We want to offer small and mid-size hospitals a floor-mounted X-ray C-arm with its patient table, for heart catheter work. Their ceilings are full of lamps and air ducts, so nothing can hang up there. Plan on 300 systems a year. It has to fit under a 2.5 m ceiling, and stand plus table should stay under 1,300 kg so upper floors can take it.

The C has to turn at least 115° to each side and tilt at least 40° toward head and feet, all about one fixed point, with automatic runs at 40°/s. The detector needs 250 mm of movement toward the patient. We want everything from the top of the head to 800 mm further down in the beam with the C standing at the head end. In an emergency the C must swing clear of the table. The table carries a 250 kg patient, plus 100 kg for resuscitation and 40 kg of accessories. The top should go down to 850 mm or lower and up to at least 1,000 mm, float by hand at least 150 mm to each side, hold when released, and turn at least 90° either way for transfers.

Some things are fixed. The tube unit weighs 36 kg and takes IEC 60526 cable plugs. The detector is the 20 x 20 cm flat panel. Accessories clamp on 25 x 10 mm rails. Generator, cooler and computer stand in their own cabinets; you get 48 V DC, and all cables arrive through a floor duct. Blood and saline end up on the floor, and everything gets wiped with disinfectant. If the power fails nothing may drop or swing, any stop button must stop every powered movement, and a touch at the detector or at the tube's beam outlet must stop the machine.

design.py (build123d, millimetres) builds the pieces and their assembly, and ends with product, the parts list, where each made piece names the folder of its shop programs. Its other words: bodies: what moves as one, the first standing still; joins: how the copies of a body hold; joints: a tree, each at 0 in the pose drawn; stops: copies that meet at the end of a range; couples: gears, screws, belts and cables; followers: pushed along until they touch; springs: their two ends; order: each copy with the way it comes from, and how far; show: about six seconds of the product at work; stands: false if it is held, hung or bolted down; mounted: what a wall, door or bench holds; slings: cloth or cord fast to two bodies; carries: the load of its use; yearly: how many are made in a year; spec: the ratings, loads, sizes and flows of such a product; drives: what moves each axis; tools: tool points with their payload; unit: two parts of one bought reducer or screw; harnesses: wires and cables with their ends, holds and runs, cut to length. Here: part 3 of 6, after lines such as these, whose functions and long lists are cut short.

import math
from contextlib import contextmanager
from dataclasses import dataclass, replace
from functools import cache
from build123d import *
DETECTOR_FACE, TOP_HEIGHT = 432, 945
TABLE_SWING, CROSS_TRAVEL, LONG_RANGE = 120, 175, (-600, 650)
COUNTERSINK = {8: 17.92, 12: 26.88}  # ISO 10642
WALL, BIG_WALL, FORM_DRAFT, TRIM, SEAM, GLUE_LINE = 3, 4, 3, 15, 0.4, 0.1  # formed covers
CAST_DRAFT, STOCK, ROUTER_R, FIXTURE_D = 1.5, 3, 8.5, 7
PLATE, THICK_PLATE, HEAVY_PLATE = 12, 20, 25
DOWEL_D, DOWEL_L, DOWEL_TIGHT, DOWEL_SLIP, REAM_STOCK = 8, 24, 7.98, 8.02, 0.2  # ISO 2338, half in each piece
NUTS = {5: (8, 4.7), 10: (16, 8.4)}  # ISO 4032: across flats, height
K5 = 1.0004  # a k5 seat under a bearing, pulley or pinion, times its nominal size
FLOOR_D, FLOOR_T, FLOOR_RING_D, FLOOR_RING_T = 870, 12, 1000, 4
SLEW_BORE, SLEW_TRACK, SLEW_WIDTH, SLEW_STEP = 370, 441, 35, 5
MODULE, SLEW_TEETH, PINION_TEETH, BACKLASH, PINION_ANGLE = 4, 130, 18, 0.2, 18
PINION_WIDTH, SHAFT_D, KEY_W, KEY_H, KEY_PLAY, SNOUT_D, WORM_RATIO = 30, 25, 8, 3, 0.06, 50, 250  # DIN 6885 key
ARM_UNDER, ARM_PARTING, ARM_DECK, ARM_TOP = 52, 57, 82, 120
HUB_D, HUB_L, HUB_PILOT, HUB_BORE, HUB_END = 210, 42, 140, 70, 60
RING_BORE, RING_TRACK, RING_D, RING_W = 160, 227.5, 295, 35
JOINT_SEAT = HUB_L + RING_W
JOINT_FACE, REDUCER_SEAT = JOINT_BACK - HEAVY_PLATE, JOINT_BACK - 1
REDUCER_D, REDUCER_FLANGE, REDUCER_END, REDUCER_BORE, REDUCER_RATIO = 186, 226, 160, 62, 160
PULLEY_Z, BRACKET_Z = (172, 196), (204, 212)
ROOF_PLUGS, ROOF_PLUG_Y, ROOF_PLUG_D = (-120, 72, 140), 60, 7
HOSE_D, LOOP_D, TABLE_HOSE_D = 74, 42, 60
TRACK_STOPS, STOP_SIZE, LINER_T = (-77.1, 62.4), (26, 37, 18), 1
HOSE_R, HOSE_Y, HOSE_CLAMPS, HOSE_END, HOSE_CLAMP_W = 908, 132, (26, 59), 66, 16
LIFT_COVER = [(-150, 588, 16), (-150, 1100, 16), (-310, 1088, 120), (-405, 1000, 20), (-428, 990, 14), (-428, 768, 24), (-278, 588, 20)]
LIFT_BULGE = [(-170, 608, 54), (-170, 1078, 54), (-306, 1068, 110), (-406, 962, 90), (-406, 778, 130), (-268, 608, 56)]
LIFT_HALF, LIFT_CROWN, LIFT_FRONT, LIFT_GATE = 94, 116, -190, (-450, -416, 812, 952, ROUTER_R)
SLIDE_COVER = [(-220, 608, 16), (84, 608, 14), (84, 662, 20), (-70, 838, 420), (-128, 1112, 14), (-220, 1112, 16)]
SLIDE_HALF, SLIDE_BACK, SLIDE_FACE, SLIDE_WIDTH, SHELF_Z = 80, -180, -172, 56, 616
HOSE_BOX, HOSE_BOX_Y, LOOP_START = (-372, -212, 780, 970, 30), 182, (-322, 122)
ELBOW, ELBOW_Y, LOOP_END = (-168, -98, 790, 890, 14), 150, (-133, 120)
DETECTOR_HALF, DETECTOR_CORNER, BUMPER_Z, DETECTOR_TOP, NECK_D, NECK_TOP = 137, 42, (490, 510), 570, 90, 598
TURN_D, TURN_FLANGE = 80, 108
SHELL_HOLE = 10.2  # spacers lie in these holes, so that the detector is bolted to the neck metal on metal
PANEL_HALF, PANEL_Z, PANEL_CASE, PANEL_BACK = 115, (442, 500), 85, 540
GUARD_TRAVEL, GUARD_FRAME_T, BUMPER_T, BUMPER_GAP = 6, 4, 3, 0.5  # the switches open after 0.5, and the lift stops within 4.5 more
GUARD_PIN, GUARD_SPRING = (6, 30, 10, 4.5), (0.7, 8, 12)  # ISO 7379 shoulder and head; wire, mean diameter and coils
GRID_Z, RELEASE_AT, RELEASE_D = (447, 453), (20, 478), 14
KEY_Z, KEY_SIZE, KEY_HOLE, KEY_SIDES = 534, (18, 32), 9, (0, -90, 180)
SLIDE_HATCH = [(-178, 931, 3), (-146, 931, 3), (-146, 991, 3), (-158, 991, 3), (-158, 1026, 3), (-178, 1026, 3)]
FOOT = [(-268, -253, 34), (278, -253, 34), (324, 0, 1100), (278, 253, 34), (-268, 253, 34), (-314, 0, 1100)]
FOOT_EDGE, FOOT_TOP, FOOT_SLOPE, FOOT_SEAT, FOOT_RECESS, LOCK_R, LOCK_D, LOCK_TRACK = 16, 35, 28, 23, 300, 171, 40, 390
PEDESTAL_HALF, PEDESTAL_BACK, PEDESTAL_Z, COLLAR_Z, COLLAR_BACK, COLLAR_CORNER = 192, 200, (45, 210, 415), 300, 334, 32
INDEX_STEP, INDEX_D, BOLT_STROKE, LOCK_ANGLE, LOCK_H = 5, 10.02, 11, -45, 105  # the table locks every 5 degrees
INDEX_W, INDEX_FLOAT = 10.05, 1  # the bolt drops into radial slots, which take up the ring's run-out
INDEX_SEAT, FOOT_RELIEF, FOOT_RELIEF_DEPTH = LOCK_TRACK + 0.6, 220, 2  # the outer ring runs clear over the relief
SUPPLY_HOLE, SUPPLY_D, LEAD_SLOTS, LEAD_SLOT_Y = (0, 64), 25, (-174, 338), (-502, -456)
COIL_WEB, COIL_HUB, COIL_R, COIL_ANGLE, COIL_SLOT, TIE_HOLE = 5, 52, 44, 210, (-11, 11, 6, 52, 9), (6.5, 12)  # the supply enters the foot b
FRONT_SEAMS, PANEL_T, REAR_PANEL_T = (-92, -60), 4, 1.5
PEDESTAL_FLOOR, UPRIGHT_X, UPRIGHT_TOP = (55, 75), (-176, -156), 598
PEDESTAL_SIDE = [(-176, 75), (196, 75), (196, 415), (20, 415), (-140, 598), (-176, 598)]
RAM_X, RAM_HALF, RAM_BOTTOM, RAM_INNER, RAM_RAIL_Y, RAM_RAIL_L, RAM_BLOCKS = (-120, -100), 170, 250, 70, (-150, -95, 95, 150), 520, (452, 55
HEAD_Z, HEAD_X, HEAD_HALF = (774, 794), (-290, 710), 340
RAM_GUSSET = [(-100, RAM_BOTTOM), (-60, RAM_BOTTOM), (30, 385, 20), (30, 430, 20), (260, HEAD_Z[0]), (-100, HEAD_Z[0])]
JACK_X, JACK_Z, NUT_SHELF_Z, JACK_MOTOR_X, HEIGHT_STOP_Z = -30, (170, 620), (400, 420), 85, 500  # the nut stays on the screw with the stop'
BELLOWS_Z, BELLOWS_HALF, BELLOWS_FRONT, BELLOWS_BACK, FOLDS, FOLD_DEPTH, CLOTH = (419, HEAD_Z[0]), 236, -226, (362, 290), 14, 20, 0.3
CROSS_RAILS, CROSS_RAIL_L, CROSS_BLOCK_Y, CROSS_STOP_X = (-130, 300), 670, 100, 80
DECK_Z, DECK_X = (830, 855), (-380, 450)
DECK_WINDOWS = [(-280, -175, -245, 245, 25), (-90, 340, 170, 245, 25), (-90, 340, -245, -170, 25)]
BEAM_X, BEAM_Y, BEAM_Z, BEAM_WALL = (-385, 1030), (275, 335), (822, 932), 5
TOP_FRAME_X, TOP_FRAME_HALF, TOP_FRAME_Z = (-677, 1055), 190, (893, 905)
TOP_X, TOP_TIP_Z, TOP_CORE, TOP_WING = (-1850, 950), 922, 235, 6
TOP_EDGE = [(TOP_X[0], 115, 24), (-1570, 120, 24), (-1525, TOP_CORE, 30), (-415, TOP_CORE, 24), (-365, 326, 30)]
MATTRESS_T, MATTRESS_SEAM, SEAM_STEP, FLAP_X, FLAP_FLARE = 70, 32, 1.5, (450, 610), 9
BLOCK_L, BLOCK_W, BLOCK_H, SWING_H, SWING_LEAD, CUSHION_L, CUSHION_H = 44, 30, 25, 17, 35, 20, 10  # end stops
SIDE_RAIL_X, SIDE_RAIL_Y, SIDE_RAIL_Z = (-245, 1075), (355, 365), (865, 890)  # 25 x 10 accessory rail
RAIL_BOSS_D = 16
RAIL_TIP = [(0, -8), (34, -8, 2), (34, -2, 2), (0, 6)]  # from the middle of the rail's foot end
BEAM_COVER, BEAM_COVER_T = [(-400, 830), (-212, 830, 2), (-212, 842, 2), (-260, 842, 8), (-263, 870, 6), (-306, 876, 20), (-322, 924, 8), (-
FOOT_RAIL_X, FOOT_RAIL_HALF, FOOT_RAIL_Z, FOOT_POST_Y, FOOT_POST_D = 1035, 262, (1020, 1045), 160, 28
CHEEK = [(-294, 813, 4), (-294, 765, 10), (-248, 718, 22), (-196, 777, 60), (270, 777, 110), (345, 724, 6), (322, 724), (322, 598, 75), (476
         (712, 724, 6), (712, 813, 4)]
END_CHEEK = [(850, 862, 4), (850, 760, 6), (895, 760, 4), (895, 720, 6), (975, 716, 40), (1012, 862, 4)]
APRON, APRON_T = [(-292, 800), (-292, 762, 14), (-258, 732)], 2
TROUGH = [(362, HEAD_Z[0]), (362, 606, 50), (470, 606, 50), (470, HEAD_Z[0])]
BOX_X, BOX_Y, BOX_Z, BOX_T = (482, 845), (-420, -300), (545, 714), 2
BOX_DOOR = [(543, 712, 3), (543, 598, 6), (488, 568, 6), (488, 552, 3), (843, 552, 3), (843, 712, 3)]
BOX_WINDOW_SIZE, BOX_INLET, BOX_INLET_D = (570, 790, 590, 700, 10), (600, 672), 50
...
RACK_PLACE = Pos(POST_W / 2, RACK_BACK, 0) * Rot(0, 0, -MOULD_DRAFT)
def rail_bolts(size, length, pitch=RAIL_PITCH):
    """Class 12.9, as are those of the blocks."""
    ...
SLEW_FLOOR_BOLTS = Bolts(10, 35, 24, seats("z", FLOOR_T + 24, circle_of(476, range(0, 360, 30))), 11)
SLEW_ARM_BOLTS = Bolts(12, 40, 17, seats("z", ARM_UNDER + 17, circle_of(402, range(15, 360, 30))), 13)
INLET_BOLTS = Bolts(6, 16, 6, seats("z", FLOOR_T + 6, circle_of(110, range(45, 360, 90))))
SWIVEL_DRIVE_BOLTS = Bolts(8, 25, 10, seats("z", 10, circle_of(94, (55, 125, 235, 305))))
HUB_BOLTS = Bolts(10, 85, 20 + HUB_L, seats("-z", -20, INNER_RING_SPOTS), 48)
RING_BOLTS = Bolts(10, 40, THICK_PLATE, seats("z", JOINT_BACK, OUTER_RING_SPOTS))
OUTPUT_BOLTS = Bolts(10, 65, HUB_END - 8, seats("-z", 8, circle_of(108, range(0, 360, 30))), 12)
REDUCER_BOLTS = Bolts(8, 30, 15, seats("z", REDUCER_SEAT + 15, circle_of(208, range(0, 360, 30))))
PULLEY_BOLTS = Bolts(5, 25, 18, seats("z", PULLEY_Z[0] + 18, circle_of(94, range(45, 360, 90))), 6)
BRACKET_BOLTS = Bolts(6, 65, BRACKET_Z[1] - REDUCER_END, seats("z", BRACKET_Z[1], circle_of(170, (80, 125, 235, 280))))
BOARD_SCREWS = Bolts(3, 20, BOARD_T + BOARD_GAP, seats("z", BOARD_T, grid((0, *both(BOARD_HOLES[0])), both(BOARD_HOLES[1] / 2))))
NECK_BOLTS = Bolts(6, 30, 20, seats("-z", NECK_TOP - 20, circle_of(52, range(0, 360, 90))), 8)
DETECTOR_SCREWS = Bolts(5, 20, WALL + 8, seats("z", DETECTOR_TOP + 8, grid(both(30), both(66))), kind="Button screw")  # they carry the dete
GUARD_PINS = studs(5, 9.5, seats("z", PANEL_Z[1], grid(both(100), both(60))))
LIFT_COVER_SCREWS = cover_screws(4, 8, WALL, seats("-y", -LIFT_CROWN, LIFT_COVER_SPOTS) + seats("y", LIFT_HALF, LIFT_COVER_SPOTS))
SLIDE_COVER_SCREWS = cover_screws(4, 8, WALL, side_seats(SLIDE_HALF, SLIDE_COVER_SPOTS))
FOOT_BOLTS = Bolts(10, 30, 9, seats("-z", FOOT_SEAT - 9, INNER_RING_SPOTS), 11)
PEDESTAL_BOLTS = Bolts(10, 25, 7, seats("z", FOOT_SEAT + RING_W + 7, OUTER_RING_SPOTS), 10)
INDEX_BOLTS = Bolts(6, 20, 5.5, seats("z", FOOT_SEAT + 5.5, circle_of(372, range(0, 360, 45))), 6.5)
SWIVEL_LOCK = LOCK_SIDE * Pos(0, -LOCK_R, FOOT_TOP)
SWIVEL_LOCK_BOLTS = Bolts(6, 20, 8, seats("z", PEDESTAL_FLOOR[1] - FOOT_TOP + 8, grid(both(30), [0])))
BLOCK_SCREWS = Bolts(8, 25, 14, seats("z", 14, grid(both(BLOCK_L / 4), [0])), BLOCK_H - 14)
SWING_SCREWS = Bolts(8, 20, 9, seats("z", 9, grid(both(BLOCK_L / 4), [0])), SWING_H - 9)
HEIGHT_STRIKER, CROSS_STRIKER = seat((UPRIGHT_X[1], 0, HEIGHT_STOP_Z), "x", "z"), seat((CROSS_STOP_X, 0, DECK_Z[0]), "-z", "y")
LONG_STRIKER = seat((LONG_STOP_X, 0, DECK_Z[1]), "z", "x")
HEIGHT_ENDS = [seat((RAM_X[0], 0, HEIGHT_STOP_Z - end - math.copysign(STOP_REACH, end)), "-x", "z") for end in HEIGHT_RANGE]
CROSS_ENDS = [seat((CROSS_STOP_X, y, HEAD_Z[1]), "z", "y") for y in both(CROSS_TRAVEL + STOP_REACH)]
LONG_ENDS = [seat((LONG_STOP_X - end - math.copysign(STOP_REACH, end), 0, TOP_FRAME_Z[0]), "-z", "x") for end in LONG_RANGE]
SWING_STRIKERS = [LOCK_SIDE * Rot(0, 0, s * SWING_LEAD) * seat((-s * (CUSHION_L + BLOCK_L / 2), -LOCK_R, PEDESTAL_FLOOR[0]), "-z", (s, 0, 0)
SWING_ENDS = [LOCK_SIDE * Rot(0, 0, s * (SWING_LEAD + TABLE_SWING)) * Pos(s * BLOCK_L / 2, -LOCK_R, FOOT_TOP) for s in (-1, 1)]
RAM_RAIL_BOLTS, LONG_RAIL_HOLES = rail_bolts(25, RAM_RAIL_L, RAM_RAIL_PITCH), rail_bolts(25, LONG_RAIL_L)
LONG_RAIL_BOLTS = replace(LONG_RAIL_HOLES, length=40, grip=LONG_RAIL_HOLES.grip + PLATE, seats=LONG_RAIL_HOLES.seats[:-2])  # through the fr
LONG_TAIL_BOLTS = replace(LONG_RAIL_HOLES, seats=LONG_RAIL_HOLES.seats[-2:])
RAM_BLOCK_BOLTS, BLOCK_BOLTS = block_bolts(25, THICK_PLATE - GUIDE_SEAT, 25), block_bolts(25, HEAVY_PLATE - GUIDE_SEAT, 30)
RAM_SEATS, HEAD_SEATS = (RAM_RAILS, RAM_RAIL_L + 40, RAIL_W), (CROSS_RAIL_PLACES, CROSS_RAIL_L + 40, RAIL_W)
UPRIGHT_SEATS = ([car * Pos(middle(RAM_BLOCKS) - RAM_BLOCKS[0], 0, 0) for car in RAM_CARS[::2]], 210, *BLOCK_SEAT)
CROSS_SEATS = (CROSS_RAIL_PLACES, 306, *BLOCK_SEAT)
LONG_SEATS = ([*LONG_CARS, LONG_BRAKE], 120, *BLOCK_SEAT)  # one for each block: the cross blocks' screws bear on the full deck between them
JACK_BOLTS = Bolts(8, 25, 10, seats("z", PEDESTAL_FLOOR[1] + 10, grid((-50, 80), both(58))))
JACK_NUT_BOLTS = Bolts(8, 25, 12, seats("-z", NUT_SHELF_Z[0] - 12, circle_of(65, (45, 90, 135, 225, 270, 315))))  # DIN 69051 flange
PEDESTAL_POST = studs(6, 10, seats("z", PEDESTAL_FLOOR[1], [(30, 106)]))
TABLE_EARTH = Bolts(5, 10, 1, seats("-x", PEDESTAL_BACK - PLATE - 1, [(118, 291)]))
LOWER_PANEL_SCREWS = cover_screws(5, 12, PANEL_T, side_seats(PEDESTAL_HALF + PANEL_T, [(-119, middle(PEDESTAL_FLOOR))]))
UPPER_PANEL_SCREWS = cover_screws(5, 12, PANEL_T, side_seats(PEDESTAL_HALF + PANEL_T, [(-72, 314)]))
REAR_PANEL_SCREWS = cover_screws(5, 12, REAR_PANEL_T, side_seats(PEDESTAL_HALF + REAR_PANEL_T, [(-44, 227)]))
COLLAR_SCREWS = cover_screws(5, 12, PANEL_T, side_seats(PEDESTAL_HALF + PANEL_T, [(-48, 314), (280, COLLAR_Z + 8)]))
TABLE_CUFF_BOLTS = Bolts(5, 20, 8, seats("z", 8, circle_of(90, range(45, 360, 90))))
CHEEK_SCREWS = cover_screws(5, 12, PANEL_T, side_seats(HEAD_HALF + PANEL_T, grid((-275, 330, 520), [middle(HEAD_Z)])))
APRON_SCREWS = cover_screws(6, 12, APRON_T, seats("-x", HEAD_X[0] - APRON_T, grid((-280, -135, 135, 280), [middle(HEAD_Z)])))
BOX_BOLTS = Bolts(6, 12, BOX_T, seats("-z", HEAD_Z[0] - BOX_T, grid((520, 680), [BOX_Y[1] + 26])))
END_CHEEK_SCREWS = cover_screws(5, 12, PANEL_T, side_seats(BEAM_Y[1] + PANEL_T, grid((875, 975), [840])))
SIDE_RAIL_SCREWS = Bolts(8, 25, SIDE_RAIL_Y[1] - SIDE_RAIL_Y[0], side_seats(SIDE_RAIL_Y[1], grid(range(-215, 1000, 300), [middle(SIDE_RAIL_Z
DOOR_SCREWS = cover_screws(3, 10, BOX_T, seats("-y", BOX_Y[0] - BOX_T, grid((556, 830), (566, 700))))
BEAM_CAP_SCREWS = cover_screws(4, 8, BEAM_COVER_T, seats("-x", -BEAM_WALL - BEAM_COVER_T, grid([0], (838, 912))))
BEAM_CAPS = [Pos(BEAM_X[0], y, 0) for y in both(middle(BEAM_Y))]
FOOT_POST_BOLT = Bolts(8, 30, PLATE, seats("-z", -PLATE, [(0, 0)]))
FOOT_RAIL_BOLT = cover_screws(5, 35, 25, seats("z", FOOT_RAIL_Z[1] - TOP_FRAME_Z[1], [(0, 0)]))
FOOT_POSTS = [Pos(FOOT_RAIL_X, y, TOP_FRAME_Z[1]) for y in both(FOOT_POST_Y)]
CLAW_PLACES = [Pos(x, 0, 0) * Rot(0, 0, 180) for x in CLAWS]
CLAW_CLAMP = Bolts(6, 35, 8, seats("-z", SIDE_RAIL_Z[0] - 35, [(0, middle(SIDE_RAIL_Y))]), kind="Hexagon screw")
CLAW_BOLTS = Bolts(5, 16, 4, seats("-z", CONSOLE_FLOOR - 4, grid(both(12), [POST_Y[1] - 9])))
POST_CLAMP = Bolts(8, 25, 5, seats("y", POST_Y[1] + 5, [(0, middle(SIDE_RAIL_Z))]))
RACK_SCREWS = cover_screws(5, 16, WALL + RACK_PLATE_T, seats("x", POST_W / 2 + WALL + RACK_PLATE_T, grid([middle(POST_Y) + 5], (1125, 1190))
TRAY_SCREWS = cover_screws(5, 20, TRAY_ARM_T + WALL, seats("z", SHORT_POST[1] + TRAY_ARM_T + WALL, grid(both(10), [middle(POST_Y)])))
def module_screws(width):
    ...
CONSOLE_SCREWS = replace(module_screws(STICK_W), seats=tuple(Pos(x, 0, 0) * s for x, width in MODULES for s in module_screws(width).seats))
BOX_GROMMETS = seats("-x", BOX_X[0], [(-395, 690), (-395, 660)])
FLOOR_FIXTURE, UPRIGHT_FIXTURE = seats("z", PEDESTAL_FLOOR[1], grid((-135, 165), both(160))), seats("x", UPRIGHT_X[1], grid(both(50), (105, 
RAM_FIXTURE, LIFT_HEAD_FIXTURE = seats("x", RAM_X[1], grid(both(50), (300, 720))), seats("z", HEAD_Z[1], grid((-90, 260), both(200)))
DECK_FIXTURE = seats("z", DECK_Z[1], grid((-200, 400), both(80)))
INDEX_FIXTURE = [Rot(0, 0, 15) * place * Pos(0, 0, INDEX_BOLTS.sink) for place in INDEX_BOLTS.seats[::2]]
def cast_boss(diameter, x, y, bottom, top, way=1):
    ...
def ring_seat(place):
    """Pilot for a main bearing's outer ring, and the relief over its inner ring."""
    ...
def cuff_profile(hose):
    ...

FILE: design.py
@cache
def lift_skin(wall, crowned):
    with BuildPart() as p:
        add(pan(LIFT_COVER, Plane.XZ, LIFT_HALF, 8, wall))
        if crowned:
            add(pan(LIFT_BULGE, Plane.XZ.offset(LIFT_HALF), LIFT_CROWN - LIFT_HALF, 44, wall, 45, -WALL - 1))
    return p.part


@cache
def slide_skin(wall):
    return pan(SLIDE_COVER, Plane.XZ, SLIDE_HALF, 7, wall)


def half_shell(outer, inner, x):
    with BuildPart() as p:
        add(outer)
        keep(x=x, y=(-300, -SEAM))
        add(inner, mode=Mode.SUBTRACT)
    return p.part


C_GATE = (rect(*LIFT_GATE), "y", -LIFT_HALF - 1, LIFT_HALF + 1)
BOX_WINDOW = (rect(HOSE_BOX[0] + 8, HOSE_BOX[1] - 8, 830, HOSE_BOX[3] - 8, 22), "y", LIFT_HALF - 6, LIFT_HALF + 1)
NECK_GATE = (disc(TURN_FLANGE + 4), "z", SHELF_Z - 14, SHELF_Z + 4)
ELBOW_WINDOW = (outline(box_corners(*ELBOW), 6), "y", SLIDE_HALF - 6, SLIDE_HALF + 1)

def make_near_lift_shell():
    with BuildPart() as p:
        add(half_shell(lift_skin(0, True), lift_skin(WALL, True), (-500, LIFT_FRONT)))
        pocket(*C_GATE)
        clearance_holes(LIFT_COVER_SCREWS)
    return p.part


def make_far_lift_shell():
    with BuildPart() as p:
        add(half_shell(lift_skin(0, False), lift_skin(WALL, False), (-500, LIFT_FRONT)).mirror(Plane.XZ))
        pocket(*C_GATE)
        pocket(*BOX_WINDOW)
        clearance_holes(LIFT_COVER_SCREWS)
    return p.part


@cache
def make_near_slide_shell():
    with BuildPart() as p:
        add(half_shell(slide_skin(0), slide_skin(WALL), (SLIDE_BACK, 200)))
        pocket(*NECK_GATE)
        clearance_holes(SLIDE_COVER_SCREWS)
    return p.part


def make_far_slide_shell():
    with BuildPart() as p:
        add(make_near_slide_shell().mirror(Plane.XZ))
        pocket(*ELBOW_WINDOW)
    return p.part


def make_slide_hatch():
    with BuildPart() as p:
        pad(outline(SLIDE_HATCH), "y", 0, LINER_T)
    return p.part


def hood_body(sizes, start, end, wall):
    """A moulded cap that stands on the far side of a shell."""
    return pan(box_corners(*sizes), Plane.XZ.offset(start), end - start, 10, wall, MOULD_DRAFT, 0).mirror(Plane.XZ)


def port_pin(place):
    """The tapered hole that grips an end of the detector's hose."""
    return Solid.make_cone(LOOP_D / 2, LOOP_D / 2 + 60 * slope(0.5), 60, Plane(place).offset(-8))


HOSE_INLET = Rot(0, HOSE_END, 0) * seat((-HOSE_R, HOSE_Y, 0), "z", "x")
LOOP_PORTS = [seat((*LOOP_START, HOSE_BOX[2]), "-z"), seat((*LOOP_END, ELBOW[2]), "-z")]


def hood(port, *sizes):
    add(hood_body(*sizes, 0))
    add([hood_body(*sizes, WALL), port_pin(port)], mode=Mode.SUBTRACT)


def make_hose_box():
    r = HOSE_D / 2 + 2
    with BuildPart() as p:
        hood(LOOP_PORTS[0], HOSE_BOX, LIFT_HALF, HOSE_BOX_Y)
        extrude(HOSE_INLET * outline([(-r - 3, -50), (r + 3, -50), (r, r, r), (-r, r, r)]), 40, both=True, mode=Mode.SUBTRACT)
    return p.part


def make_loop_elbow():
    with BuildPart() as p:
        hood(LOOP_PORTS[1], ELBOW, SLIDE_HALF, ELBOW_Y)
    return p.part


# ======== Detector
NECK_PROFILE = [(14, DETECTOR_TOP), (82, DETECTOR_TOP), (82, DETECTOR_TOP + 8), (NECK_D / 2, DETECTOR_TOP + 8), (NECK_D / 2, NECK_TOP - 1), (NECK_D / 2 - 1, NECK_TOP), (14, NECK_TOP)]
DETECTOR_PLAN = box_corners(*both(DETECTOR_HALF), *both(DETECTOR_HALF), DETECTOR_CORNER)
NECK_HOLE = (disc(NECK_D + 2), "z", DETECTOR_TOP - 6, DETECTOR_TOP + 1)
GRID_SLOT = (rect(*both(92), GRID_Z[0] - 2, GRID_Z[1] + 2, 4), "x", 14 - DETECTOR_HALF, -DETECTOR_HALF)
RELEASE_SLOT = (rect(*both(8, RELEASE_AT[0]), RELEASE_AT[1] - 8 - GUARD_TRAVEL, RELEASE_AT[1] + 8, 7.5), *GRID_SLOT[1:])


def make_detector_neck():
    with BuildPart() as p:
        spin(NECK_PROFILE)
        clearance_holes(NECK_BOLTS, DETECTOR_SCREWS)
    return p.part


def detector_skin(wall):
    return pan(DETECTOR_PLAN, across("z", BUMPER_Z[1]), DETECTOR_TOP - BUMPER_Z[1], 18, wall, 5)


def guard_skin(wall):
    return pan(DETECTOR_PLAN, Plane((0, 0, GUARD_FRAME_Z[0]), (1, 0, 0), (0, 0, -1)), GUARD_FRAME_Z[0] - DETECTOR_FACE, 7, wall, 5)


def make_detector_shell():
    with BuildPart() as p:
        add(detector_skin(0))
        keep(z=(BUMPER_Z[1] + 0.1, 600))
        add(detector_skin(WALL), mode=Mode.SUBTRACT)
        pocket(*NECK_HOLE)
        hole_tools(box_corners(0, KEY_HOLE / 2, -WALL - 0.5, 1), KEY_PLACES)
        hole_tools(box_corners(0, SHELL_HOLE / 2, -DETECTOR_SCREWS.grip - 0.5, 0), DETECTOR_SCREWS.seats)
    return p.part


def make_detector_guard():
    with BuildPart() as p:
        add(guard_skin(0))
        keep(z=(400, GUARD_FRAME_Z[0] - GLUE_LINE))
        add(guard_skin(WALL), mode=Mode.SUBTRACT)
        pocket(*GRID_SLOT)
        pocket(*RELEASE_SLOT)
    return p.part


def make_guard_frame():
    """Four springs hold it on the detector's shoulder. A touch on the guard lifts or tips it against the switches."""
    with BuildPart() as p:
        pad(outline(DETECTOR_PLAN, -BUMPER_GAP), "z", *GUARD_FRAME_Z)
        pocket(rect(*both(PANEL_CASE + 2), *both(PANEL_CASE + 2), 22), "z", *GUARD_FRAME_Z)
        hole_tools(box_corners(0, GUARD_PIN[0] / 2 + 0.15, 0, GUARD_FRAME_T), GUARD_PINS.seats)
    return p.part


def make_detector_bumper():
    """A skirt on the guard's frame that slides over the shell."""
    with BuildPart() as p:
        pad(outline(DETECTOR_PLAN, -BUMPER_GAP - BUMPER_T), "z", *BUMPER_Z)
        pocket(outline(DETECTOR_PLAN, -BUMPER_GAP), "z", *BUMPER_Z)
    return p.part


# ======== Table pedestal
@cache
def table_foot_casting():
    rows = [(0, 0), (FOOT_EDGE, 0.5), (FOOT_TOP, FOOT_SLOPE)]
    with BuildPart() as p:
        loft([across("z", z) * outline(FOOT, inset) for z, inset in rows], ruled=True)
        add(cast_boss(LOCK_TRACK, 0, 0, FOOT_TOP, FOOT_TOP + STOCK))
        add(cast_boss(RING_D - 6, 0, 0, FOOT_SEAT + STOCK, FOOT_TOP + STOCK, -1), mode=Mode.SUBTRACT)
        add(cast_boss(RING_BORE - 6, 0, 0, COIL_WEB, FOOT_TOP, -1), mode=Mode.SUBTRACT)
        add(tapered(box_corners(*COIL_SLOT), Plane(COIL_START), 0, COIL_WEB, -CAST_DRAFT), mode=Mode.SUBTRACT)
        add(cast_boss(COIL_HUB, 0, 0, COIL_WEB, FOOT_SEAT))
    return p.part


def make_table_foot():
    with BuildPart() as p:
        add(table_foot_casting())
        keep(z=(0, FOOT_TOP))
        pocket(disc(INDEX_SEAT), "z", FOOT_SEAT, FOOT_TOP)
        spin(box_corners(FOOT_RELIEF / 2, FOOT_RECESS / 2, FOOT_SEAT - FOOT_RELIEF_DEPTH, FOOT_SEAT), Mode.SUBTRACT)
        with Locations((0, 0, FOOT_TOP)), GridLocations(330, 330, 2, 2):  # M16 floor anchors
            CounterBoreHole(17.5 / 2, 13, 17)
        with Locations((0, 0, FOOT_TOP)), GridLocations(240, 360, 2, 2):
            Hole(FIXTURE_D / 2)
        hole_tools(box_corners(0, TIE_HOLE[0] / 2, 0, COIL_WEB), [COIL_START * Pos(x, -TIE_HOLE[0], 0) for x in both(TIE_HOLE[1])])
        clearance_holes(FOOT_BOLTS)
        tapped_holes(INDEX_BOLTS)
    return p.part


INDEX_SLOT = (slot(INDEX_W, INDEX_FLOAT, LOCK_R), "z", FOOT_SEAT, FOOT_TOP)
INDEX_ANGLES = range(LOCK_ANGLE - TABLE_SWING, LOCK_ANGLE + TABLE_SWING + 1, INDEX_STEP)


def make_index_ring():
    """500 N at the head end put 7.2 kN on the bolt: 80 MPa on a slot, 300 MPa of bending in the hardened bolt."""
    with BuildPart() as p:
        spin(box_corners(FOOT_RECESS / 2, LOCK_TRACK / 2, FOOT_SEAT, FOOT_TOP))
        for angle in INDEX_ANGLES:
            pocket(Rot(0, 0, angle) * INDEX_SLOT[0], *INDEX_SLOT[1:])
        fixture_holes(INDEX_FIXTURE)
        clearance_holes(INDEX_BOLTS)
        tapped_holes(SWING_SCREWS.at(*SWING_ENDS), through=PLATE)
    return p.part


def make_pedestal_floor():
    with BuildPart() as p:
        pad(rect(-PEDESTAL_HALF, PEDESTAL_BACK, *both(PEDESTAL_HALF), 8), "z", *PEDESTAL_FLOOR)
        ring_seat(TABLE_RING)
        fixture_holes(FLOOR_FIXTURE)
        pocket(disc(SUPPLY_D, *SUPPLY_HOLE), "z", *PEDESTAL_FLOOR)
        pocket(disc(LOCK_D, *turn(LOCK_R, LOCK_ANGLE)), "z", *PEDESTAL_FLOOR)
        clearance_holes(PEDESTAL_BOLTS)
        tapped_holes(JACK_BOLTS, PEDESTAL_POST, SWIVEL_LOCK_BOLTS.at(SWIVEL_LOCK), SWING_SCREWS.at(*SWING_STRIKERS), through=THICK_PLATE)
        tapped_holes(LOWER_PANEL_SCREWS)
    return p.part


def make_pedestal_upright():
    with BuildPart() as p:
        pad(rect(*both(PEDESTAL_HALF - PLATE), PEDESTAL_FLOOR[1], UPRIGHT_TOP), "x", *UPRIGHT_X)
        pocket(rect(*both(90), 140, 360, 30), "x", *UPRIGHT_X)
        guide_seats(*UPRIGHT_SEATS)
        fixture_holes(UPRIGHT_FIXTURE)
        clearance_holes(RAM_BLOCK_BOLTS.at(*RAM_CARS))
        tapped_holes(BLOCK_SCREWS.at(HEIGHT_STRIKER), through=THICK_PLATE)
    return p.part


def make_pedestal_side():
    with BuildPart() as p:
        pad(outline(PEDESTAL_SIDE), "y", -PEDESTAL_HALF, PLATE - PEDESTAL_HALF)
        pocket(rect(-10, 150, 120, 360, 30), "y", -PEDESTAL_HALF, PLATE - PEDESTAL_HALF)
        tapped_holes(UPPER_PANEL_SCREWS, REAR_PANEL_SCREWS, COLLAR_SCREWS, through=PLATE)
    return p.part


def make_pedestal_back():
    span = (PEDESTAL_BACK - PLATE, PEDESTAL_BACK)
    with BuildPart() as p:
        pad(rect(*both(PEDESTAL_HALF - PLATE), PEDESTAL_FLOOR[1], COLLAR_Z + 2), "x", *span)
        pocket(disc(TABLE_HOSE_D, 0, TABLE_CUFFS[0].position.Z), "x", *span)
        tapped_holes(BOARD_SCREWS.at(TABLE_BOARD), TABLE_EARTH, TABLE_CUFF_BOLTS.at(TABLE_CUFFS[0]), through=PLATE + REAR_PANEL_T)
    return p.part


def make_collar_floor():
    with BuildPart() as p:
        pad(outline(rear_path(PEDESTAL_BACK - 4, COLLAR_BACK, COLLAR_CORNER)), "z", COLLAR_Z + 2, COLLAR_Z + 2 + PLATE)
        tapped_holes(COLLAR_SCREWS)
    return p.part


def front_path(seam):
    return [(seam, -PEDESTAL_HALF), (-204, -PEDESTAL_HALF, 12), (-236, 0, 900), (-204, PEDESTAL_HALF, 12), (seam, PEDESTAL_HALF)]


def rear_path(seam, back, radius):
    return [(seam, PEDESTAL_HALF), (back, PEDESTAL_HALF, radius), (back, -PEDESTAL_HALF, radius), (seam, -PEDESTAL_HALF)]


LOWER_PANEL, UPPER_PANEL = front_path(FRONT_SEAMS[0]), front_path(FRONT_SEAMS[1])
REAR_PANEL, COLLAR_PANEL = rear_path(FRONT_SEAMS[0] + 1, PEDESTAL_BACK, 2), rear_path(FRONT_SEAMS[1] + 1, COLLAR_BACK, COLLAR_CORNER)


def make_lower_front_panel():
    with BuildPart() as p:
        pad(strip(LOWER_PANEL, PANEL_T), "z", PEDESTAL_Z[0], PEDESTAL_Z[1] - 1)
        clearance_holes(LOWER_PANEL_SCREWS)
    return p.part


def make_upper_front_panel():
    with BuildPart() as p:
        pad(strip(UPPER_PANEL, PANEL_T), "z", PEDESTAL_Z[1] + 1, PEDESTAL_Z[2])
        pocket(rect(FRONT_SEAMS[0], 0, 0, COLLAR_Z), "y", *both(250))
        clearance_holes(UPPER_PANEL_SCREWS)
    return p.part


def make_rear_panel():
    with BuildPart() as p:
        pad(strip(REAR_PANEL, REAR_PANEL_T), "z", PEDESTAL_Z[0] + 5, COLLAR_Z - 1)
        pocket(disc(TABLE_HOSE_D, 0, TABLE_CUFFS[0].position.Z), "x", PEDESTAL_BACK - 1, PEDESTAL_BACK + 3)
        clearance_holes(REAR_PANEL_SCREWS, replace(TABLE_CUFF_BOLTS, grip=10).at(TABLE_CUFFS[0]))
    return p.part


def make_collar_panel():
    with BuildPart() as p:
        pad(strip(COLLAR_PANEL, PANEL_T), "z", COLLAR_Z, PEDESTAL_Z[2])
        clearance_holes(COLLAR_SCREWS)
    return p.part


def bellows_plan(back):
    return [(BELLOWS_FRONT, -BELLOWS_HALF, 45), (back, -BELLOWS_HALF, 45), (back, BELLOWS_HALF, 45), (BELLOWS_FRONT, BELLOWS_HALF, 45), (BELLOWS_FRONT - 34, 0, 1200)]


def make_bellows_frame():
    with BuildPart() as p:
        pad(outline(bellows_plan(BELLOWS_BACK[0]), FOLD_DEPTH - 6), "z", PEDESTAL_Z[2], BELLOWS_Z[0])
        pocket(outline([(-184, -194), (24, -194), (24, -170), (290, -170, 20), (290, 170, 20), (24, 170), (24, 194), (-184, 194)]), "z", PEDESTAL_Z[2], BELLOWS_Z[0])
    return p.part


@cache
def bellows_skin(wall, extra=0):
    """Folds that draw in at the back as they rise."""
    step = (BELLOWS_Z[1] - BELLOWS_Z[0]) / (2 * FOLDS)
    inset, rows = wall * math.hypot(1, FOLD_DEPTH / step), []
    for k in range(-extra, 2 * FOLDS + 1 + extra):
        back = BELLOWS_BACK[0] + (BELLOWS_BACK[1] - BELLOWS_BACK[0]) * max(k - 8, 0) / (2 * FOLDS - 8)
        rows.append(across("z", BELLOWS_Z[0] + k * step) * outline(bellows_plan(back), inset + FOLD_DEPTH * (1 - k % 2)).outer_wire())
    return Solid.make_loft(rows, True)


def make_bellows():
    with BuildPart() as p:
        add(bellows_skin(0))
        add(bellows_skin(CLOTH), mode=Mode.SUBTRACT)
    return p.part


def make_table_cuff():
    with BuildPart() as p:
        spin(cuff_profile(TABLE_HOSE_D))
        clearance_holes(TABLE_CUFF_BOLTS)
    return p.part


def stop_block(height, screws):
    with BuildPart() as p:
        with BuildSketch():
            Rectangle(BLOCK_L, BLOCK_W)
        extrude(amount=height)
        clearance_holes(screws)
    return p.part


def make_stop_block():
    return stop_block(BLOCK_H, BLOCK_SCREWS)


def make_swing_stop():
    return stop_block(SWING_H, SWING_SCREWS)


def make_stop_pad():
    with BuildPart() as p:
        pad(rect(BLOCK_L / 2, BLOCK_L / 2 + CUSHION_L, *both(BLOCK_W / 2)), "z", -CUSHION_H, 0)
    return p.part


# ======== Table lift
def make_ram_plate():
    with BuildPart() as p:
        pad(rect(*both(RAM_HALF), RAM_BOTTOM, HEAD_Z[0]), "x", *RAM_X)
        guide_seats(*RAM_SEATS)
        fixture_holes(RAM_FIXTURE)
        tapped_holes(RAM_RAIL_BOLTS.at(*RAM_RAILS), BLOCK_SCREWS.at(*HEIGHT_ENDS), through=THICK_PLATE)
    return p.part


def make_ram_gusset():
    with BuildPart() as p:
        pad(outline(RAM_GUSSET), "y", 0, PLATE)
    return p.part


def make_nut_shelf():
    with BuildPart() as p:
        pad(rect(RAM_X[1], 25, *both(RAM_INNER)), "z", *NUT_SHELF_Z)
        pocket(disc(51, JACK_X), "z", *NUT_SHELF_Z)
        tapped_holes(JACK_NUT_BOLTS.at(Pos(JACK_X, 0, 0)), through=THICK_PLATE)
    return p.part


def make_lift_head():
    with BuildPart() as p:
        pad(rect(*HEAD_X, *both(HEAD_HALF)), "z", *HEAD_Z)
        pocket(rect(-80, 200, *both(50), 25), "z", *HEAD_Z)
        pocket(rect(500, 680, -250, -90, 25), "z", *HEAD_Z)
        pocket(disc(TABLE_HOSE_D, TABLE_CUFFS[1].position.X), "z", *HEAD_Z)
        guide_seats(*HEAD_SEATS)
        fixture_holes(LIFT_HEAD_FIXTURE)
        tapped_holes(rail_bolts(25, CROSS_RAIL_L).at(*CROSS_RAIL_PLACES), BLOCK_SCREWS.at(*CROSS_ENDS), BOX_BOLTS, TABLE_CUFF_BOLTS.at(TABLE_CUFFS[1]), through=THICK_PLATE)
        tapped_holes(CHEEK_SCREWS, APRON_SCREWS)
    return p.part


def make_cheek():
    with BuildPart() as p:
        pad(outline(CHEEK), "y", -HEAD_HALF - PANEL_T, -HEAD_HALF)
        clearance_holes(CHEEK_SCREWS)
    return p.part


def make_apron():
    with BuildPart() as p:
        pad(strip(APRON, APRON_T), "y", *both(HEAD_HALF))
        clearance_holes(APRON_SCREWS)
    return p.part


def make_trough():
    with BuildPart() as p:
        pad(strip(TROUGH, TROUGH_T), "y", *both(HEAD_HALF))
    return p.part


BOX_BODY = [(BOX_Y[0], BOX_Z[1]), (BOX_Y[0], BOX_Z[0], 2 * BOX_T), (BOX_Y[1], BOX_Z[0], 9 * BOX_T), (BOX_Y[1], HEAD_Z[0] - BOX_T, BOX_T), (BOX_Y[1] + 40, HEAD_Z[0] - BOX_T)]
BOX_LID = [(BOX_X[1], BOX_Z[0] + 2 * BOX_T), (BOX_X[1], BOX_Z[1], 2 * BOX_T), (BOX_X[0], BOX_Z[1], 2 * BOX_T), (BOX_X[0], BOX_Z[0] + 2 * BOX_T)]


def make_connection_box():
    with BuildPart() as p:
        pad(strip(BOX_BODY, BOX_T), "x", *BOX_X)
        pocket(rect(HEAD_X[1], BOX_X[1], BOX_Z[1], HEAD_Z[1]), "y", BOX_Y[1] - 10, 0)
        pocket(disc(BOX_INLET_D, *BOX_INLET), "y", BOX_Y[1] - 10, 0)
        pocket(rect(*BOX_WINDOW_SIZE), "y", BOX_Y[0], BOX_Y[0] + BOX_T)
        clearance_holes(BOX_BOLTS)
        tapped_holes(DOOR_SCREWS, through=BOX_T)
    return p.part


def make_connection_box_lid():
    with BuildPart() as p:
        pad(strip(BOX_LID, BOX_T), "y", BOX_Y[0] + BOX_T, BOX_Y[1] - BOX_T)
        pad(outline([*BOX_BODY[1:3], (BOX_Y[1], HEAD_Z[0]), (BOX_Y[0], HEAD_Z[0])], BOX_T), "x", *BOX_X, Mode.INTERSECT)
        hole_tools(box_corners(0, GROMMET_HOLE / 2, -3, 1), BOX_GROMMETS)
        for z in range(570, 640, 14):  # vents
            pocket(rect(-400, -350, z, z + 5, 2), "x", BOX_X[0], BOX_X[0] + BOX_T)
    return p.part


def make_connection_box_door():
    with BuildPart() as p:
        pad(outline(BOX_DOOR), "y", BOX_Y[0] - BOX_T, BOX_Y[0])
        clearance_holes(DOOR_SCREWS)
    return p.part


# ======== Floating top
def make_cross_deck():
    with BuildPart() as p:
        pad(rect(*DECK_X, *both(BEAM_Y[0])), "z", *DECK_Z)
        for window in DECK_WINDOWS:
            pocket(rect(*window), "z", *DECK_Z)
        pocket(disc(FIXTURE_D, DECK_X[1] - 9, 60), "z", *DECK_Z)  # for a cable tie
        guide_seats(*CROSS_SEATS)
        guide_seats(*LONG_SEATS)
        fixture_holes(DECK_FIXTURE)
        clearance_holes(BLOCK_BOLTS.at(*CROSS_CARS, CROSS_BRAKE, *LONG_CARS, LONG_BRAKE))
        tapped_holes(BLOCK_SCREWS.at(CROSS_STRIKER, LONG_STRIKER), through=HEAVY_PLATE)
    return p.part


@cache
def make_near_side_beam():
    section = box_corners(-BEAM_Y[1], -BEAM_Y[0], *BEAM_Z, BEAM_CORNER)
    with BuildPart() as p:
        pad(outline(section), "x", *BEAM_X)
        pocket(outline(section, BEAM_WALL), "x", *BEAM_X)
        tapped_holes(END_CHEEK_SCREWS, through=BEAM_WALL)
    return p.part


def make_far_side_beam():
    with BuildPart() as p:
        add(make_near_side_beam().mirror(Plane.XZ))
    return p.part


def make_beam_cap():
    with BuildPart() as p:
        pad(rect(*both((BEAM_Y[1] - BEAM_Y[0]) / 2 - 2), *BEAM_Z, BEAM_CORNER), "x", -BEAM_WALL, 0)
        tapped_holes(BEAM_CAP_SCREWS, through=BEAM_WALL)
    return p.part


BEAM_NOSE = BEAM_X[0] - BEAM_WALL
NEAR_COVER_PATH = [(BEAM_COVER[1][0], -BEAM_Y[1]), (BEAM_NOSE, -BEAM_Y[1], BEAM_COVER_T), (BEAM_NOSE, -BEAM_Y[0])]
FAR_COVER_PATH = [(x, -y, *r) for x, y, *r in NEAR_COVER_PATH[::-1]]


def beam_cover(path):
    """A sheet round the head end of a side beam."""
    with BuildPart() as p:
        pad(strip(path, BEAM_COVER_T), "z", *BEAM_Z)
        pad(outline(BEAM_COVER), "y", *both(HEAD_HALF), Mode.INTERSECT)
        clearance_holes(BEAM_CAP_SCREWS.at(*BEAM_CAPS))
    return p.part


def make_near_beam_cover():
    return beam_cover(NEAR_COVER_PATH)


def make_far_beam_cover():
    return beam_cover(FAR_COVER_PATH)


def make_end_plate():
    half = [(BEAM_Y[1], BEAM_Z[0], BEAM_CORNER), (BEAM_Y[1], BEAM_Z[1], BEAM_CORNER), (BEAM_Y[0], BEAM_Z[1], BEAM_CORNER), (BEAM_Y[0], 862, BEAM_CORNER)]
    with BuildPart() as p:
        pad(outline(half + [(-y, z, r) for y, z, r in half[::-1]]), "x", BEAM_X[1], BEAM_X[1] + BEAM_WALL)
    return p.part


def make_end_cheek():
    with BuildPart() as p:
        pad(outline(END_CHEEK), "y", -BEAM_Y[1] - PANEL_T, -BEAM_Y[1])
        clearance_holes(END_CHEEK_SCREWS)
    return p.part


def make_rail_boss():
    with BuildPart() as p:
        spin(RAIL_BOSS)
    return p.part


RAIL_BOSS = box_corners(SIDE_RAIL_SCREWS.size / 2, RAIL_BOSS_D / 2, BEAM_Y[1] - SIDE_RAIL_Y[1], -SIDE_RAIL_SCREWS.grip)


def make_side_rail():
    with BuildPart() as p:
        pad(rect(-SIDE_RAIL_Y[1], -SIDE_RAIL_Y[0], *SIDE_RAIL_Z, 1), "x", *SIDE_RAIL_X)
        clearance_holes(SIDE_RAIL_SCREWS)
    return p.part


def make_rail_tip():
    with BuildPart() as p:
        pad(outline(RAIL_TIP), "y", *both(4))
    return p.part


def make_top_frame():
    with BuildPart() as p:
        pad(rect(*TOP_FRAME_X, *both(TOP_FRAME_HALF), 15), "z", *TOP_FRAME_Z)
        clearance_holes(FOOT_POST_BOLT.at(*FOOT_POSTS), LONG_RAIL_BOLTS.at(*LONG_RAILS))
        tapped_holes(BLOCK_SCREWS.at(*LONG_ENDS), LONG_TAIL_BOLTS.at(*LONG_RAILS), through=PLATE)
    return p.part


def top_plan(end, *radius):
    half = TOP_EDGE + [(end, TOP_EDGE[-1][1], *radius)]
    return half + [(x, -y, *r) for x, y, *r in half[::-1]]


def make_tabletop():
    """Carbon skins on rigid foam: 1.5 thick in the beam, 6 over the frame. The leg part overhangs the side beams as two thin wings.
    Bonded to frame and rails it has an EI of 7e11 N mm2; right out, the head end sinks 19 under 390 kg. Drawn solid."""
    with BuildPart() as p:
        pad(outline(top_plan(TOP_X[1], 24)), "z", TOP_FRAME_Z[1], TOP_HEIGHT)
        pocket(outline([(TOP_X[0], TOP_TIP_Z), (TOP_X[0], TOP_FRAME_Z[1]), (TOP_FRAME_X[0], TOP_FRAME_Z[1])]), "y", *both(400))
        for side in (1, -1):
            pocket(rect(-500, 1000, side * TOP_CORE, side * 400), "z", TOP_FRAME_Z[1], TOP_HEIGHT - TOP_WING)
        tapped_holes(LONG_RAIL_BOLTS.at(*LONG_RAILS))
    return p.part

def make_mattress():
    """With the seam round its side, and a flap on each side of the leg part."""
    plan, half = top_plan(TOP_X[1], 24), TOP_EDGE[-1][1]
    with BuildPart() as p:
        add(pan(plan, across("z", TOP_HEIGHT), MATTRESS_T + SEAM_STEP, 12 + SEAM_STEP, SEAM_STEP, 2, 0))
        add(tapered(plan, across("z", TOP_HEIGHT), 0, MATTRESS_SEAM, 2))
        loft([across("z", TOP_HEIGHT + h) * rect(FLAP_X[0] + lean, FLAP_X[1] - lean, *both(half + flare)) for h, lean, flare in ((0, 0, FLAP_FLARE), (MATTRESS_SEAM, 2, 1))])
    return p.part


FOOT_POST_H = FOOT_RAIL_Z[0] - TOP_FRAME_Z[1]
FOOT_POST_PROFILE = [(0, 0), (FOOT_POST_D / 2, 0), (FOOT_POST_D / 2, FOOT_POST_H - 4), (FOOT_POST_D / 2 - 4, FOOT_POST_H), (0, FOOT_POST_H)]


def make_foot_post():
    with BuildPart() as p:
        spin(FOOT_POST_PROFILE)
        tapped_holes(FOOT_POST_BOLT, FOOT_RAIL_BOLT)
    return p.part


def make_foot_rail():
    with BuildPart() as p:
        pad(rect(*both(5, FOOT_RAIL_X), *FOOT_RAIL_Z, 1), "y", *both(FOOT_RAIL_HALF))
        clearance_holes(FOOT_RAIL_BOLT.at(*FOOT_POSTS))
    return p.part


# ======== Controls and accessories
def module_body(width, wall):
    (y0, z0), (y1, z1) = KEYPAD_SLOPE
    half, roof = width / 2 - SEAM, [(0, 800), (0, z0), (y0, z0, 20), (2 * y1 - y0, 2 * z1 - z0), (2 * y1 - y0, 800)]
    with BuildPart() as p:
        add(tapered(box_corners(-half, half, CONSOLE_FRONT, CONSOLE_BACK, 8), across("z", CONSOLE_FLOOR), 0, 90, MOULD_DRAFT, wall))
        pad(outline(roof, wall), "x", -width, width, Mode.INTERSECT)
        fillet([e for e in p.edges() if e.bounding_box().min.Z > CONSOLE_FLOOR + 1], WALL + 1.5 - wall)
    return p.part


def module_housing(width, top_holes, button=False):
    """A desk that is open below, with a notch for the accessory rail and a cable way through both sides."""
    floor, lean = CONSOLE_FLOOR, slope(0.5)
    with BuildPart() as p:
        add(module_body(width, 0))
        add(module_body(width, WALL), mode=Mode.SUBTRACT)
        for x, y, _ in (place.position for place in module_screws(width).seats):
            boss = Plane((x, y, BOSS_Z))
            add(Solid.make_cone(3.8, 3.8 + 20 * lean, 20, boss) & module_body(width, WALL / 2))
            add(Solid.make_cone(1.65, 1.65 - BOSS_DEPTH * lean, BOSS_DEPTH, boss), mode=Mode.SUBTRACT)
        pocket(outline([(-476, floor), (-474, floor + 14, 5), (-442, floor + 14, 5), (-440, floor)]), "x", -width, width)
        pocket(outline([(-371, floor), (-368, SIDE_RAIL_Z[1] + 2, 3), (-300, SIDE_RAIL_Z[1] + 2), (-300, floor)]), "x", -width, width)
        for x in top_holes:
            pocket(disc(PANEL_HOLE, x, STICK_Y), "z", CONSOLE_TOP - 5, CONSOLE_TOP)
        if button:
            pocket(*BUTTON_HOLE)
        pocket(rect(*KEYPAD_SLOT), "z", KEYPAD_SLOPE[1][1], CONSOLE_TOP)  # for the keypad's tail
    return p.part


BUTTON_HOLE = (disc(PANEL_HOLE, 0, BUTTON_Z), "y", CONSOLE_FRONT + 5, CONSOLE_FRONT - 40)


def make_joystick_module():
    return module_housing(STICK_W, [0], button=True)


def make_shutter_module():
    return module_housing(SHUTTER_W, SHUTTER_STICKS)


def make_screen_module():
    return module_housing(SCREEN_W, [0])


def make_console_floor():
    with BuildPart() as p:
        pad(rect(STICK_MODULES[0] - STICK_W / 2, STICK_MODULES[-1] + STICK_W / 2, CONSOLE_FRONT, -POST_Y[0], 8), "z", CONSOLE_FLOOR - 4, CONSOLE_FLOOR)
        clearance_holes(CONSOLE_SCREWS, CLAW_CLAMP.at(*CLAW_PLACES), CLAW_BOLTS.at(*CLAW_PLACES))
        for x in LEAD_SLOTS:
            pocket(rect(*both(5, x), *LEAD_SLOT_Y, 4), "z", CONSOLE_FLOOR - 4, CONSOLE_FLOOR)
            for eye in both(7, x):  # for the tie that grips the lead
                pocket(rect(*both(2.5, eye), *both(3, CONSOLE_FRONT + 10)), "z", CONSOLE_FLOOR - 4, CONSOLE_FLOOR)
    return p.part


def rail_post(bottom, top, clamp, screws):
    """A square bar with a T-slot that slides onto the accessory rail."""
    with BuildPart() as p:
        pad(rect(*both(POST_W / 2), *POST_Y), "z", bottom, top)
        pocket(rect(*POST_SLOT), "x", *both(POST_W / 2))
        pocket(rect(POST_Y[0], SIDE_RAIL_Y[0], *both(POST_MOUTH / 2, middle(SIDE_RAIL_Z))), "x", *both(POST_W / 2))
        tapped_holes(clamp, through=clamp.length - clamp.grip)
        tapped_holes(screws)
    return p.part


def make_tall_post():
    return rail_post(POST_FOOT, TALL_POST[1], POST_CLAMP, RACK_SCREWS)


def make_short_post():
    return rail_post(POST_FOOT, SHORT_POST[1], POST_CLAMP, TRAY_SCREWS)


def make_console_claw():
    return rail_post(CONSOLE_FLOOR, CLAW_TOP, CLAW_CLAMP, CLAW_BOLTS)


def rack_body(wall):
    with BuildPart() as p:
        add(tapered(box_corners(*RACK), Plane.XZ, 0, 60, MOULD_DRAFT, wall))
        pad(outline(RACK_FACE, wall), "x", RACK[0] - 1, RACK[1] + 1, Mode.INTERSECT)
    return p.part


def rack_moulding():
    with BuildPart() as p:
        add(rack_body(0))
        add(rack_body(WALL), mode=Mode.SUBTRACT)
        for k in range(-2, 3):  # slots between the four transducer bays
            pocket(rect(*both(3, middle(RACK[:2]) + RACK_BAY * k), RACK[2] + 8, RACK_FACE[2][1] - 5, 2), "y", *both(5, RACK_FACE[1][0]))
    return p.part


def make_transducer_rack():
    with BuildPart() as p:
        add(rack_moulding())
        clearance_holes(RACK_SCREWS.at(RACK_PLACE.inverse()))
    return p.part


def make_rack_plate():
    with BuildPart() as p:
        pad(rect(*RACK_PLATE), "x", POST_W / 2 + WALL, POST_W / 2 + WALL + RACK_PLATE_T)
        clearance_holes(RACK_SCREWS)
    return p.part


def tray_body(wall, start=0):
    plane = Plane((0, 0, SHORT_POST[1] + TRAY_ARM_T + TRAY_H), (1, 0, 0), (0, 0, -1))
    return pan(box_corners(*TRAY[:2], -TRAY[2], -TRAY[3], TRAY[4]), plane, TRAY_H, 5, wall, TRAY_FLARE, start)


def make_tray():
    with BuildPart() as p:
        add(tray_body(0))
        add(tray_body(WALL), mode=Mode.SUBTRACT)
        clearance_holes(TRAY_SCREWS)
    return p.part


def make_tray_arm():
    with BuildPart() as p:
        pad(rect(*TRAY_ARM), "z", SHORT_POST[1], SHORT_POST[1] + TRAY_ARM_T)
        clearance_holes(TRAY_SCREWS)
    return p.part


# ======== Bought parts, drawn simply
def make_hexagon_screw(size, length):
    flats, height = {6: (10, 4)}[size]
    with BuildPart() as p:
        spin([(0, -length), (size / 2 - 0.6, -length), (size / 2, 0.6 - length), (size / 2, 0), (0, 0)])
        pad(hexagon(flats), "z", 0, height)
    return p.part


def make_set_screw(size, length):
    with BuildPart() as p:
        spin([(0, -length), (0.38 * size, -length), (size / 2, 0.12 * size - length), (size / 2, 0), (0, 0)])
        pocket(hexagon(size / 2), "z", -0.6 * size, 0)
    return p.part


def make_circlip():
    inner = CIRCLIP_GROOVE / 2  # it sits on the groove's floor
    across = CIRCLIP_GAP / 2 + CIRCLIP_WIDE / 2  # from the middle to a plier hole
    with BuildPart() as ring:
        with BuildSketch() as flat:
            with Locations((0, 0.2 * CIRCLIP_B)):
                Circle(inner + 0.8 * CIRCLIP_B)  # off centre: the ring thins towards its lugs
            with Locations((-across, -0.6 * inner), (across, -0.6 * inner)):
                Rectangle(CIRCLIP_WIDE, inner + CIRCLIP_LUG, align=(Align.CENTER, Align.MAX))
            Circle(inner + CIRCLIP_LUG, mode=Mode.INTERSECT)
            Circle(inner, mode=Mode.SUBTRACT)
            Rectangle(CIRCLIP_GAP, inner + 2 * CIRCLIP_LUG, align=(Align.CENTER, Align.MAX), mode=Mode.SUBTRACT)
            fillet(flat.vertices(), 0.15 * CIRCLIP_B)
            down = math.sqrt((inner + CIRCLIP_LUG - CIRCLIP_HOLE) ** 2 - across**2)
            with Locations((-across, -down), (across, -down)):
                Circle(CIRCLIP_HOLE / 2, mode=Mode.SUBTRACT)  # for the pliers
        extrude(amount=CIRCLIP_T)
    return ring.part


def make_screw(kind, size, length):
    if kind == "Hexagon screw":
        return make_hexagon_screw(size, length)
    if kind == "Set screw":
        return make_set_screw(size, length)
    head = {3: 5.5, 4: 7, 5: 8.5, 6: 10, 8: 13, 10: 16, 12: 18}[size] / 2
    key = {3: 2.5, 4: 3, 5: 4, 6: 5, 8: 6, 10: 8, 12: 10}[size]
    r = size / 2
    top, crown = size, [(head, 0), (head, 0.9 * size), (head - 0.1 * size, size)]
    if kind != "Cap screw":
        top, key, crown = 0.55 * size, {3: 2, 4: 2.5, 5: 3, 6: 4, 8: 5}[size], [(0.95 * size, 0), (0.95 * size, 0.1 * size), (0.7 * size, 0.4 * size), (0.42 * size, 0.55 * size)]
    tip = [(r - 0.5, -length), (r, 0.5 - length)]
    if kind == "Tapping screw":
        top, tip = 0.83 * size, [(0.1 * size, -length), (r, 0.8 * size - length)]
        crown = [(0.95 * size, 0), (0.95 * size, 0.48 * size), (0.64 * size, top)]
    neck = 0
    if kind == "Countersunk screw":
        top, neck, crown = 0, r - COUNTERSINK[size] / 2, [(COUNTERSINK[size] / 2, 0)]
    with BuildPart() as p:
        spin([(0, -length), *tip, (r, neck), *crown, (0, top)])
        pocket(hexagon(key), "z", 0.45 * top + 0.55 * neck, top)
    return p.part


def make_ring(bore, outside, start, end):
    with BuildPart() as p:
        spin(box_corners(bore / 2, outside / 2, start, end))
    return p.part


def make_nut(size):
    flats, height = NUTS[size]
    with BuildPart() as p:
        pad(hexagon(flats), "z", 0, height)
        pocket(disc(size), "z", 0, height)
    return p.part


def make_dowel():
    r, lead = DOWEL_D / 2, DOWEL_D / 10
    with BuildPart() as p:
        spin([(0, 0), (r - lead, 0), (r, lead), (r, DOWEL_L - lead), (r - lead, DOWEL_L), (0, DOWEL_L)])
    return p.part


def make_bush(hole, grip):
    """A rubber bush that snaps into a cable hole."""
    r = hole / 2
    with BuildPart() as p:
        spin([(r - 2.5, -grip - 3), (r - 0.5, -grip - 3), (r + 0.8, -grip), (r, -grip), (r, 0), (r + 3, 0), (r + 2, 3), (r - 2.5, 3, 2)])
    return p.part


def make_roof_plug():
    r = ROOF_PLUG_D / 2
    with BuildPart() as p:
        spin([(0, 0), (r - 1, 0), (r - 1, -BIG_WALL - 3), (r - 0.3, -BIG_WALL - 3), (r + 0.4, -BIG_WALL - 0.3), (r, -BIG_WALL - 0.3), (r, 0), (r + 2, 0), (r + 1, 1.5), (0, 1.5)])
    return p.part


def make_box_foot():
    with BuildPart() as p:
        spin([(0, 0), (BOX_FOOT[0] / 2, 0), (BOX_FOOT[0] / 2 - 1, BOX_FOOT[1], 2), (0, BOX_FOOT[1])])
    return p.part


def make_standoff(length):
    with BuildPart() as p:
        pad(hexagon(7), "z", 0, length)
        pad(disc(4), "z", -6, 0)
        pocket(disc(4), "z", length - 7, length)
    return p.part


def make_tie_post(length):
    with BuildPart() as p:
        pad(hexagon(10), "z", 0, length)
        pad(disc(6), "z", -10, 0)
    return p.part


def make_slewing_gear_ring():
    with BuildPart() as p:
        pad(gear(SLEW_TEETH, PINION_ANGLE + 180 / SLEW_TEETH), "z", FLOOR_T, FLOOR_T + SLEW_WIDTH)
        pocket(disc(SLEW_TRACK + 0.1), "z", FLOOR_T, ARM_UNDER)
        clearance_holes(SLEW_FLOOR_BOLTS)
    return p.part


def make_slewing_inner_ring():
    with BuildPart() as p:
        spin(box_corners(SLEW_BORE / 2, SLEW_TRACK / 2 - 0.05, FLOOR_T + SLEW_STEP, ARM_UNDER))
        tapped_holes(SLEW_ARM_BOLTS)
    return p.part


def make_floor_connector():
    with BuildPart() as p:
        pad(rect(*both(48), *both(48), 8), "z", FLOOR_T, FLOOR_T + 6)
        pad(disc(84), "z", FLOOR_T, INLET_TOP)
        spin([(0, FLOOR_T), (INLET_BORE / 2, FLOOR_T), (INLET_BORE / 2, INLET_TOP, 8), (41, INLET_TOP), (41, INLET_TOP + 1), (0, INLET_TOP + 1)], Mode.SUBTRACT)
        clearance_holes(INLET_BOLTS)
    return p.part


def servo_body(frame, length):
    """Flange at z = 0, then stator, brake, encoder and drive; the corners are relieved for the screws."""
    half, notch = frame / 2, frame * 0.31
    with BuildPart() as p:
        pad(rect(*both(half), *both(half), 4), "z", 0, 8)
        pad(rect(*both(half), *both(notch), 2), "z", 8, length)
        pad(rect(*both(notch), *both(half), 2), "z", 8, length)
        for z in (0.55 * length, 0.75 * length):
            spin(box_corners(half - 1, frame, z, z + 1), Mode.SUBTRACT)
    return p.part


def make_swivel_gear_motor():
    with BuildPart() as p:
        pad(disc(110), "z", 0, 10)
        pad(disc(SNOUT_D - 0.04), "z", ARM_UNDER - ARM_TOP, 0)
        pad(rect(-45, 45, -30, 30, 8), "z", 10, 80)
        add(servo_body(60, 165).moved(seat((-45, 0, 45), "-x", "y")))
        pocket(disc(SHAFT_D + 0.1), "z", ARM_UNDER - ARM_TOP, 60)
        clearance_holes(SWIVEL_DRIVE_BOLTS)
    return p.part


def make_swivel_shaft():
    with BuildPart() as p:
        pad(keyed(SHAFT_D * K5, KEY_W, KEY_H), "z", 0, PINION_WIDTH)
        pad(disc(CIRCLIP_GROOVE), "z", -CIRCLIP_T - 0.1, 0)
        pad(disc(SHAFT_D - 0.04), "z", -3, -CIRCLIP_T - 0.1)
        pad(disc(SHAFT_D + 5), "z", PINION_WIDTH, PINION_WIDTH + 4)
        pad(disc(SHAFT_D), "z", PINION_WIDTH, ARM_TOP + 59.9 - FLOOR_T - SLEW_STEP)
    return p.part


def make_main_bearing_inner_ring():
    with BuildPart() as p:
        spin([(RING_BORE / 2 + 1, HUB_L), (RING_TRACK / 2 - 0.05, HUB_L), (RING_TRACK / 2 - 0.05, JOINT_SEAT), (RING_BORE / 2, JOINT_SEAT), (RING_BORE / 2, HUB_L + 1)])
        tapped_holes(HUB_BOLTS, through=RING_W)
    return p.part


def make_main_bearing_outer_ring():
    with BuildPart() as p:
        spin(box_corners(RING_TRACK / 2 + 0.05, RING_D / 2, HUB_L, JOINT_SEAT))
        tapped_holes(RING_BOLTS, through=RING_W)
    return p.part


def make_reducer_case():
    r, bore = REDUCER_D / 2 - 0.02, HUB_BORE / 2 + 0.05
    with BuildPart() as p:
        spin([(bore, 80.1), (r, 80.1), (r, REDUCER_SEAT), (REDUCER_FLANGE / 2, REDUCER_SEAT), (REDUCER_FLANGE / 2, REDUCER_SEAT + 15), (r, REDUCER_SEAT + 15), (r, REDUCER_END),
              (45.05, REDUCER_END), (45.05, 120), (bore, 120)])
        clearance_holes(REDUCER_BOLTS)
        tapped_holes(BRACKET_BOLTS)
    return p.part


def make_reducer_output():
    with BuildPart() as p:
        spin([(REDUCER_BORE / 2, HUB_END), (75, HUB_END), (75, 80), (HUB_BORE / 2, 80), (HUB_BORE / 2, BRACKET_Z[0]), (REDUCER_BORE / 2, BRACKET_Z[0])])
        tapped_holes(OUTPUT_BOLTS, through=20)
    return p.part


def make_reducer_input():
    with BuildPart() as p:
        spin([(HUB_BORE / 2 + 1, 120.1), (45, 120.1), (45, REDUCER_END + 1), (55, REDUCER_END + 1), (55, PULLEY_Z[0]), (HUB_BORE / 2 + 1, PULLEY_Z[0])])
        tapped_holes(PULLEY_BOLTS, through=9)
    return p.part
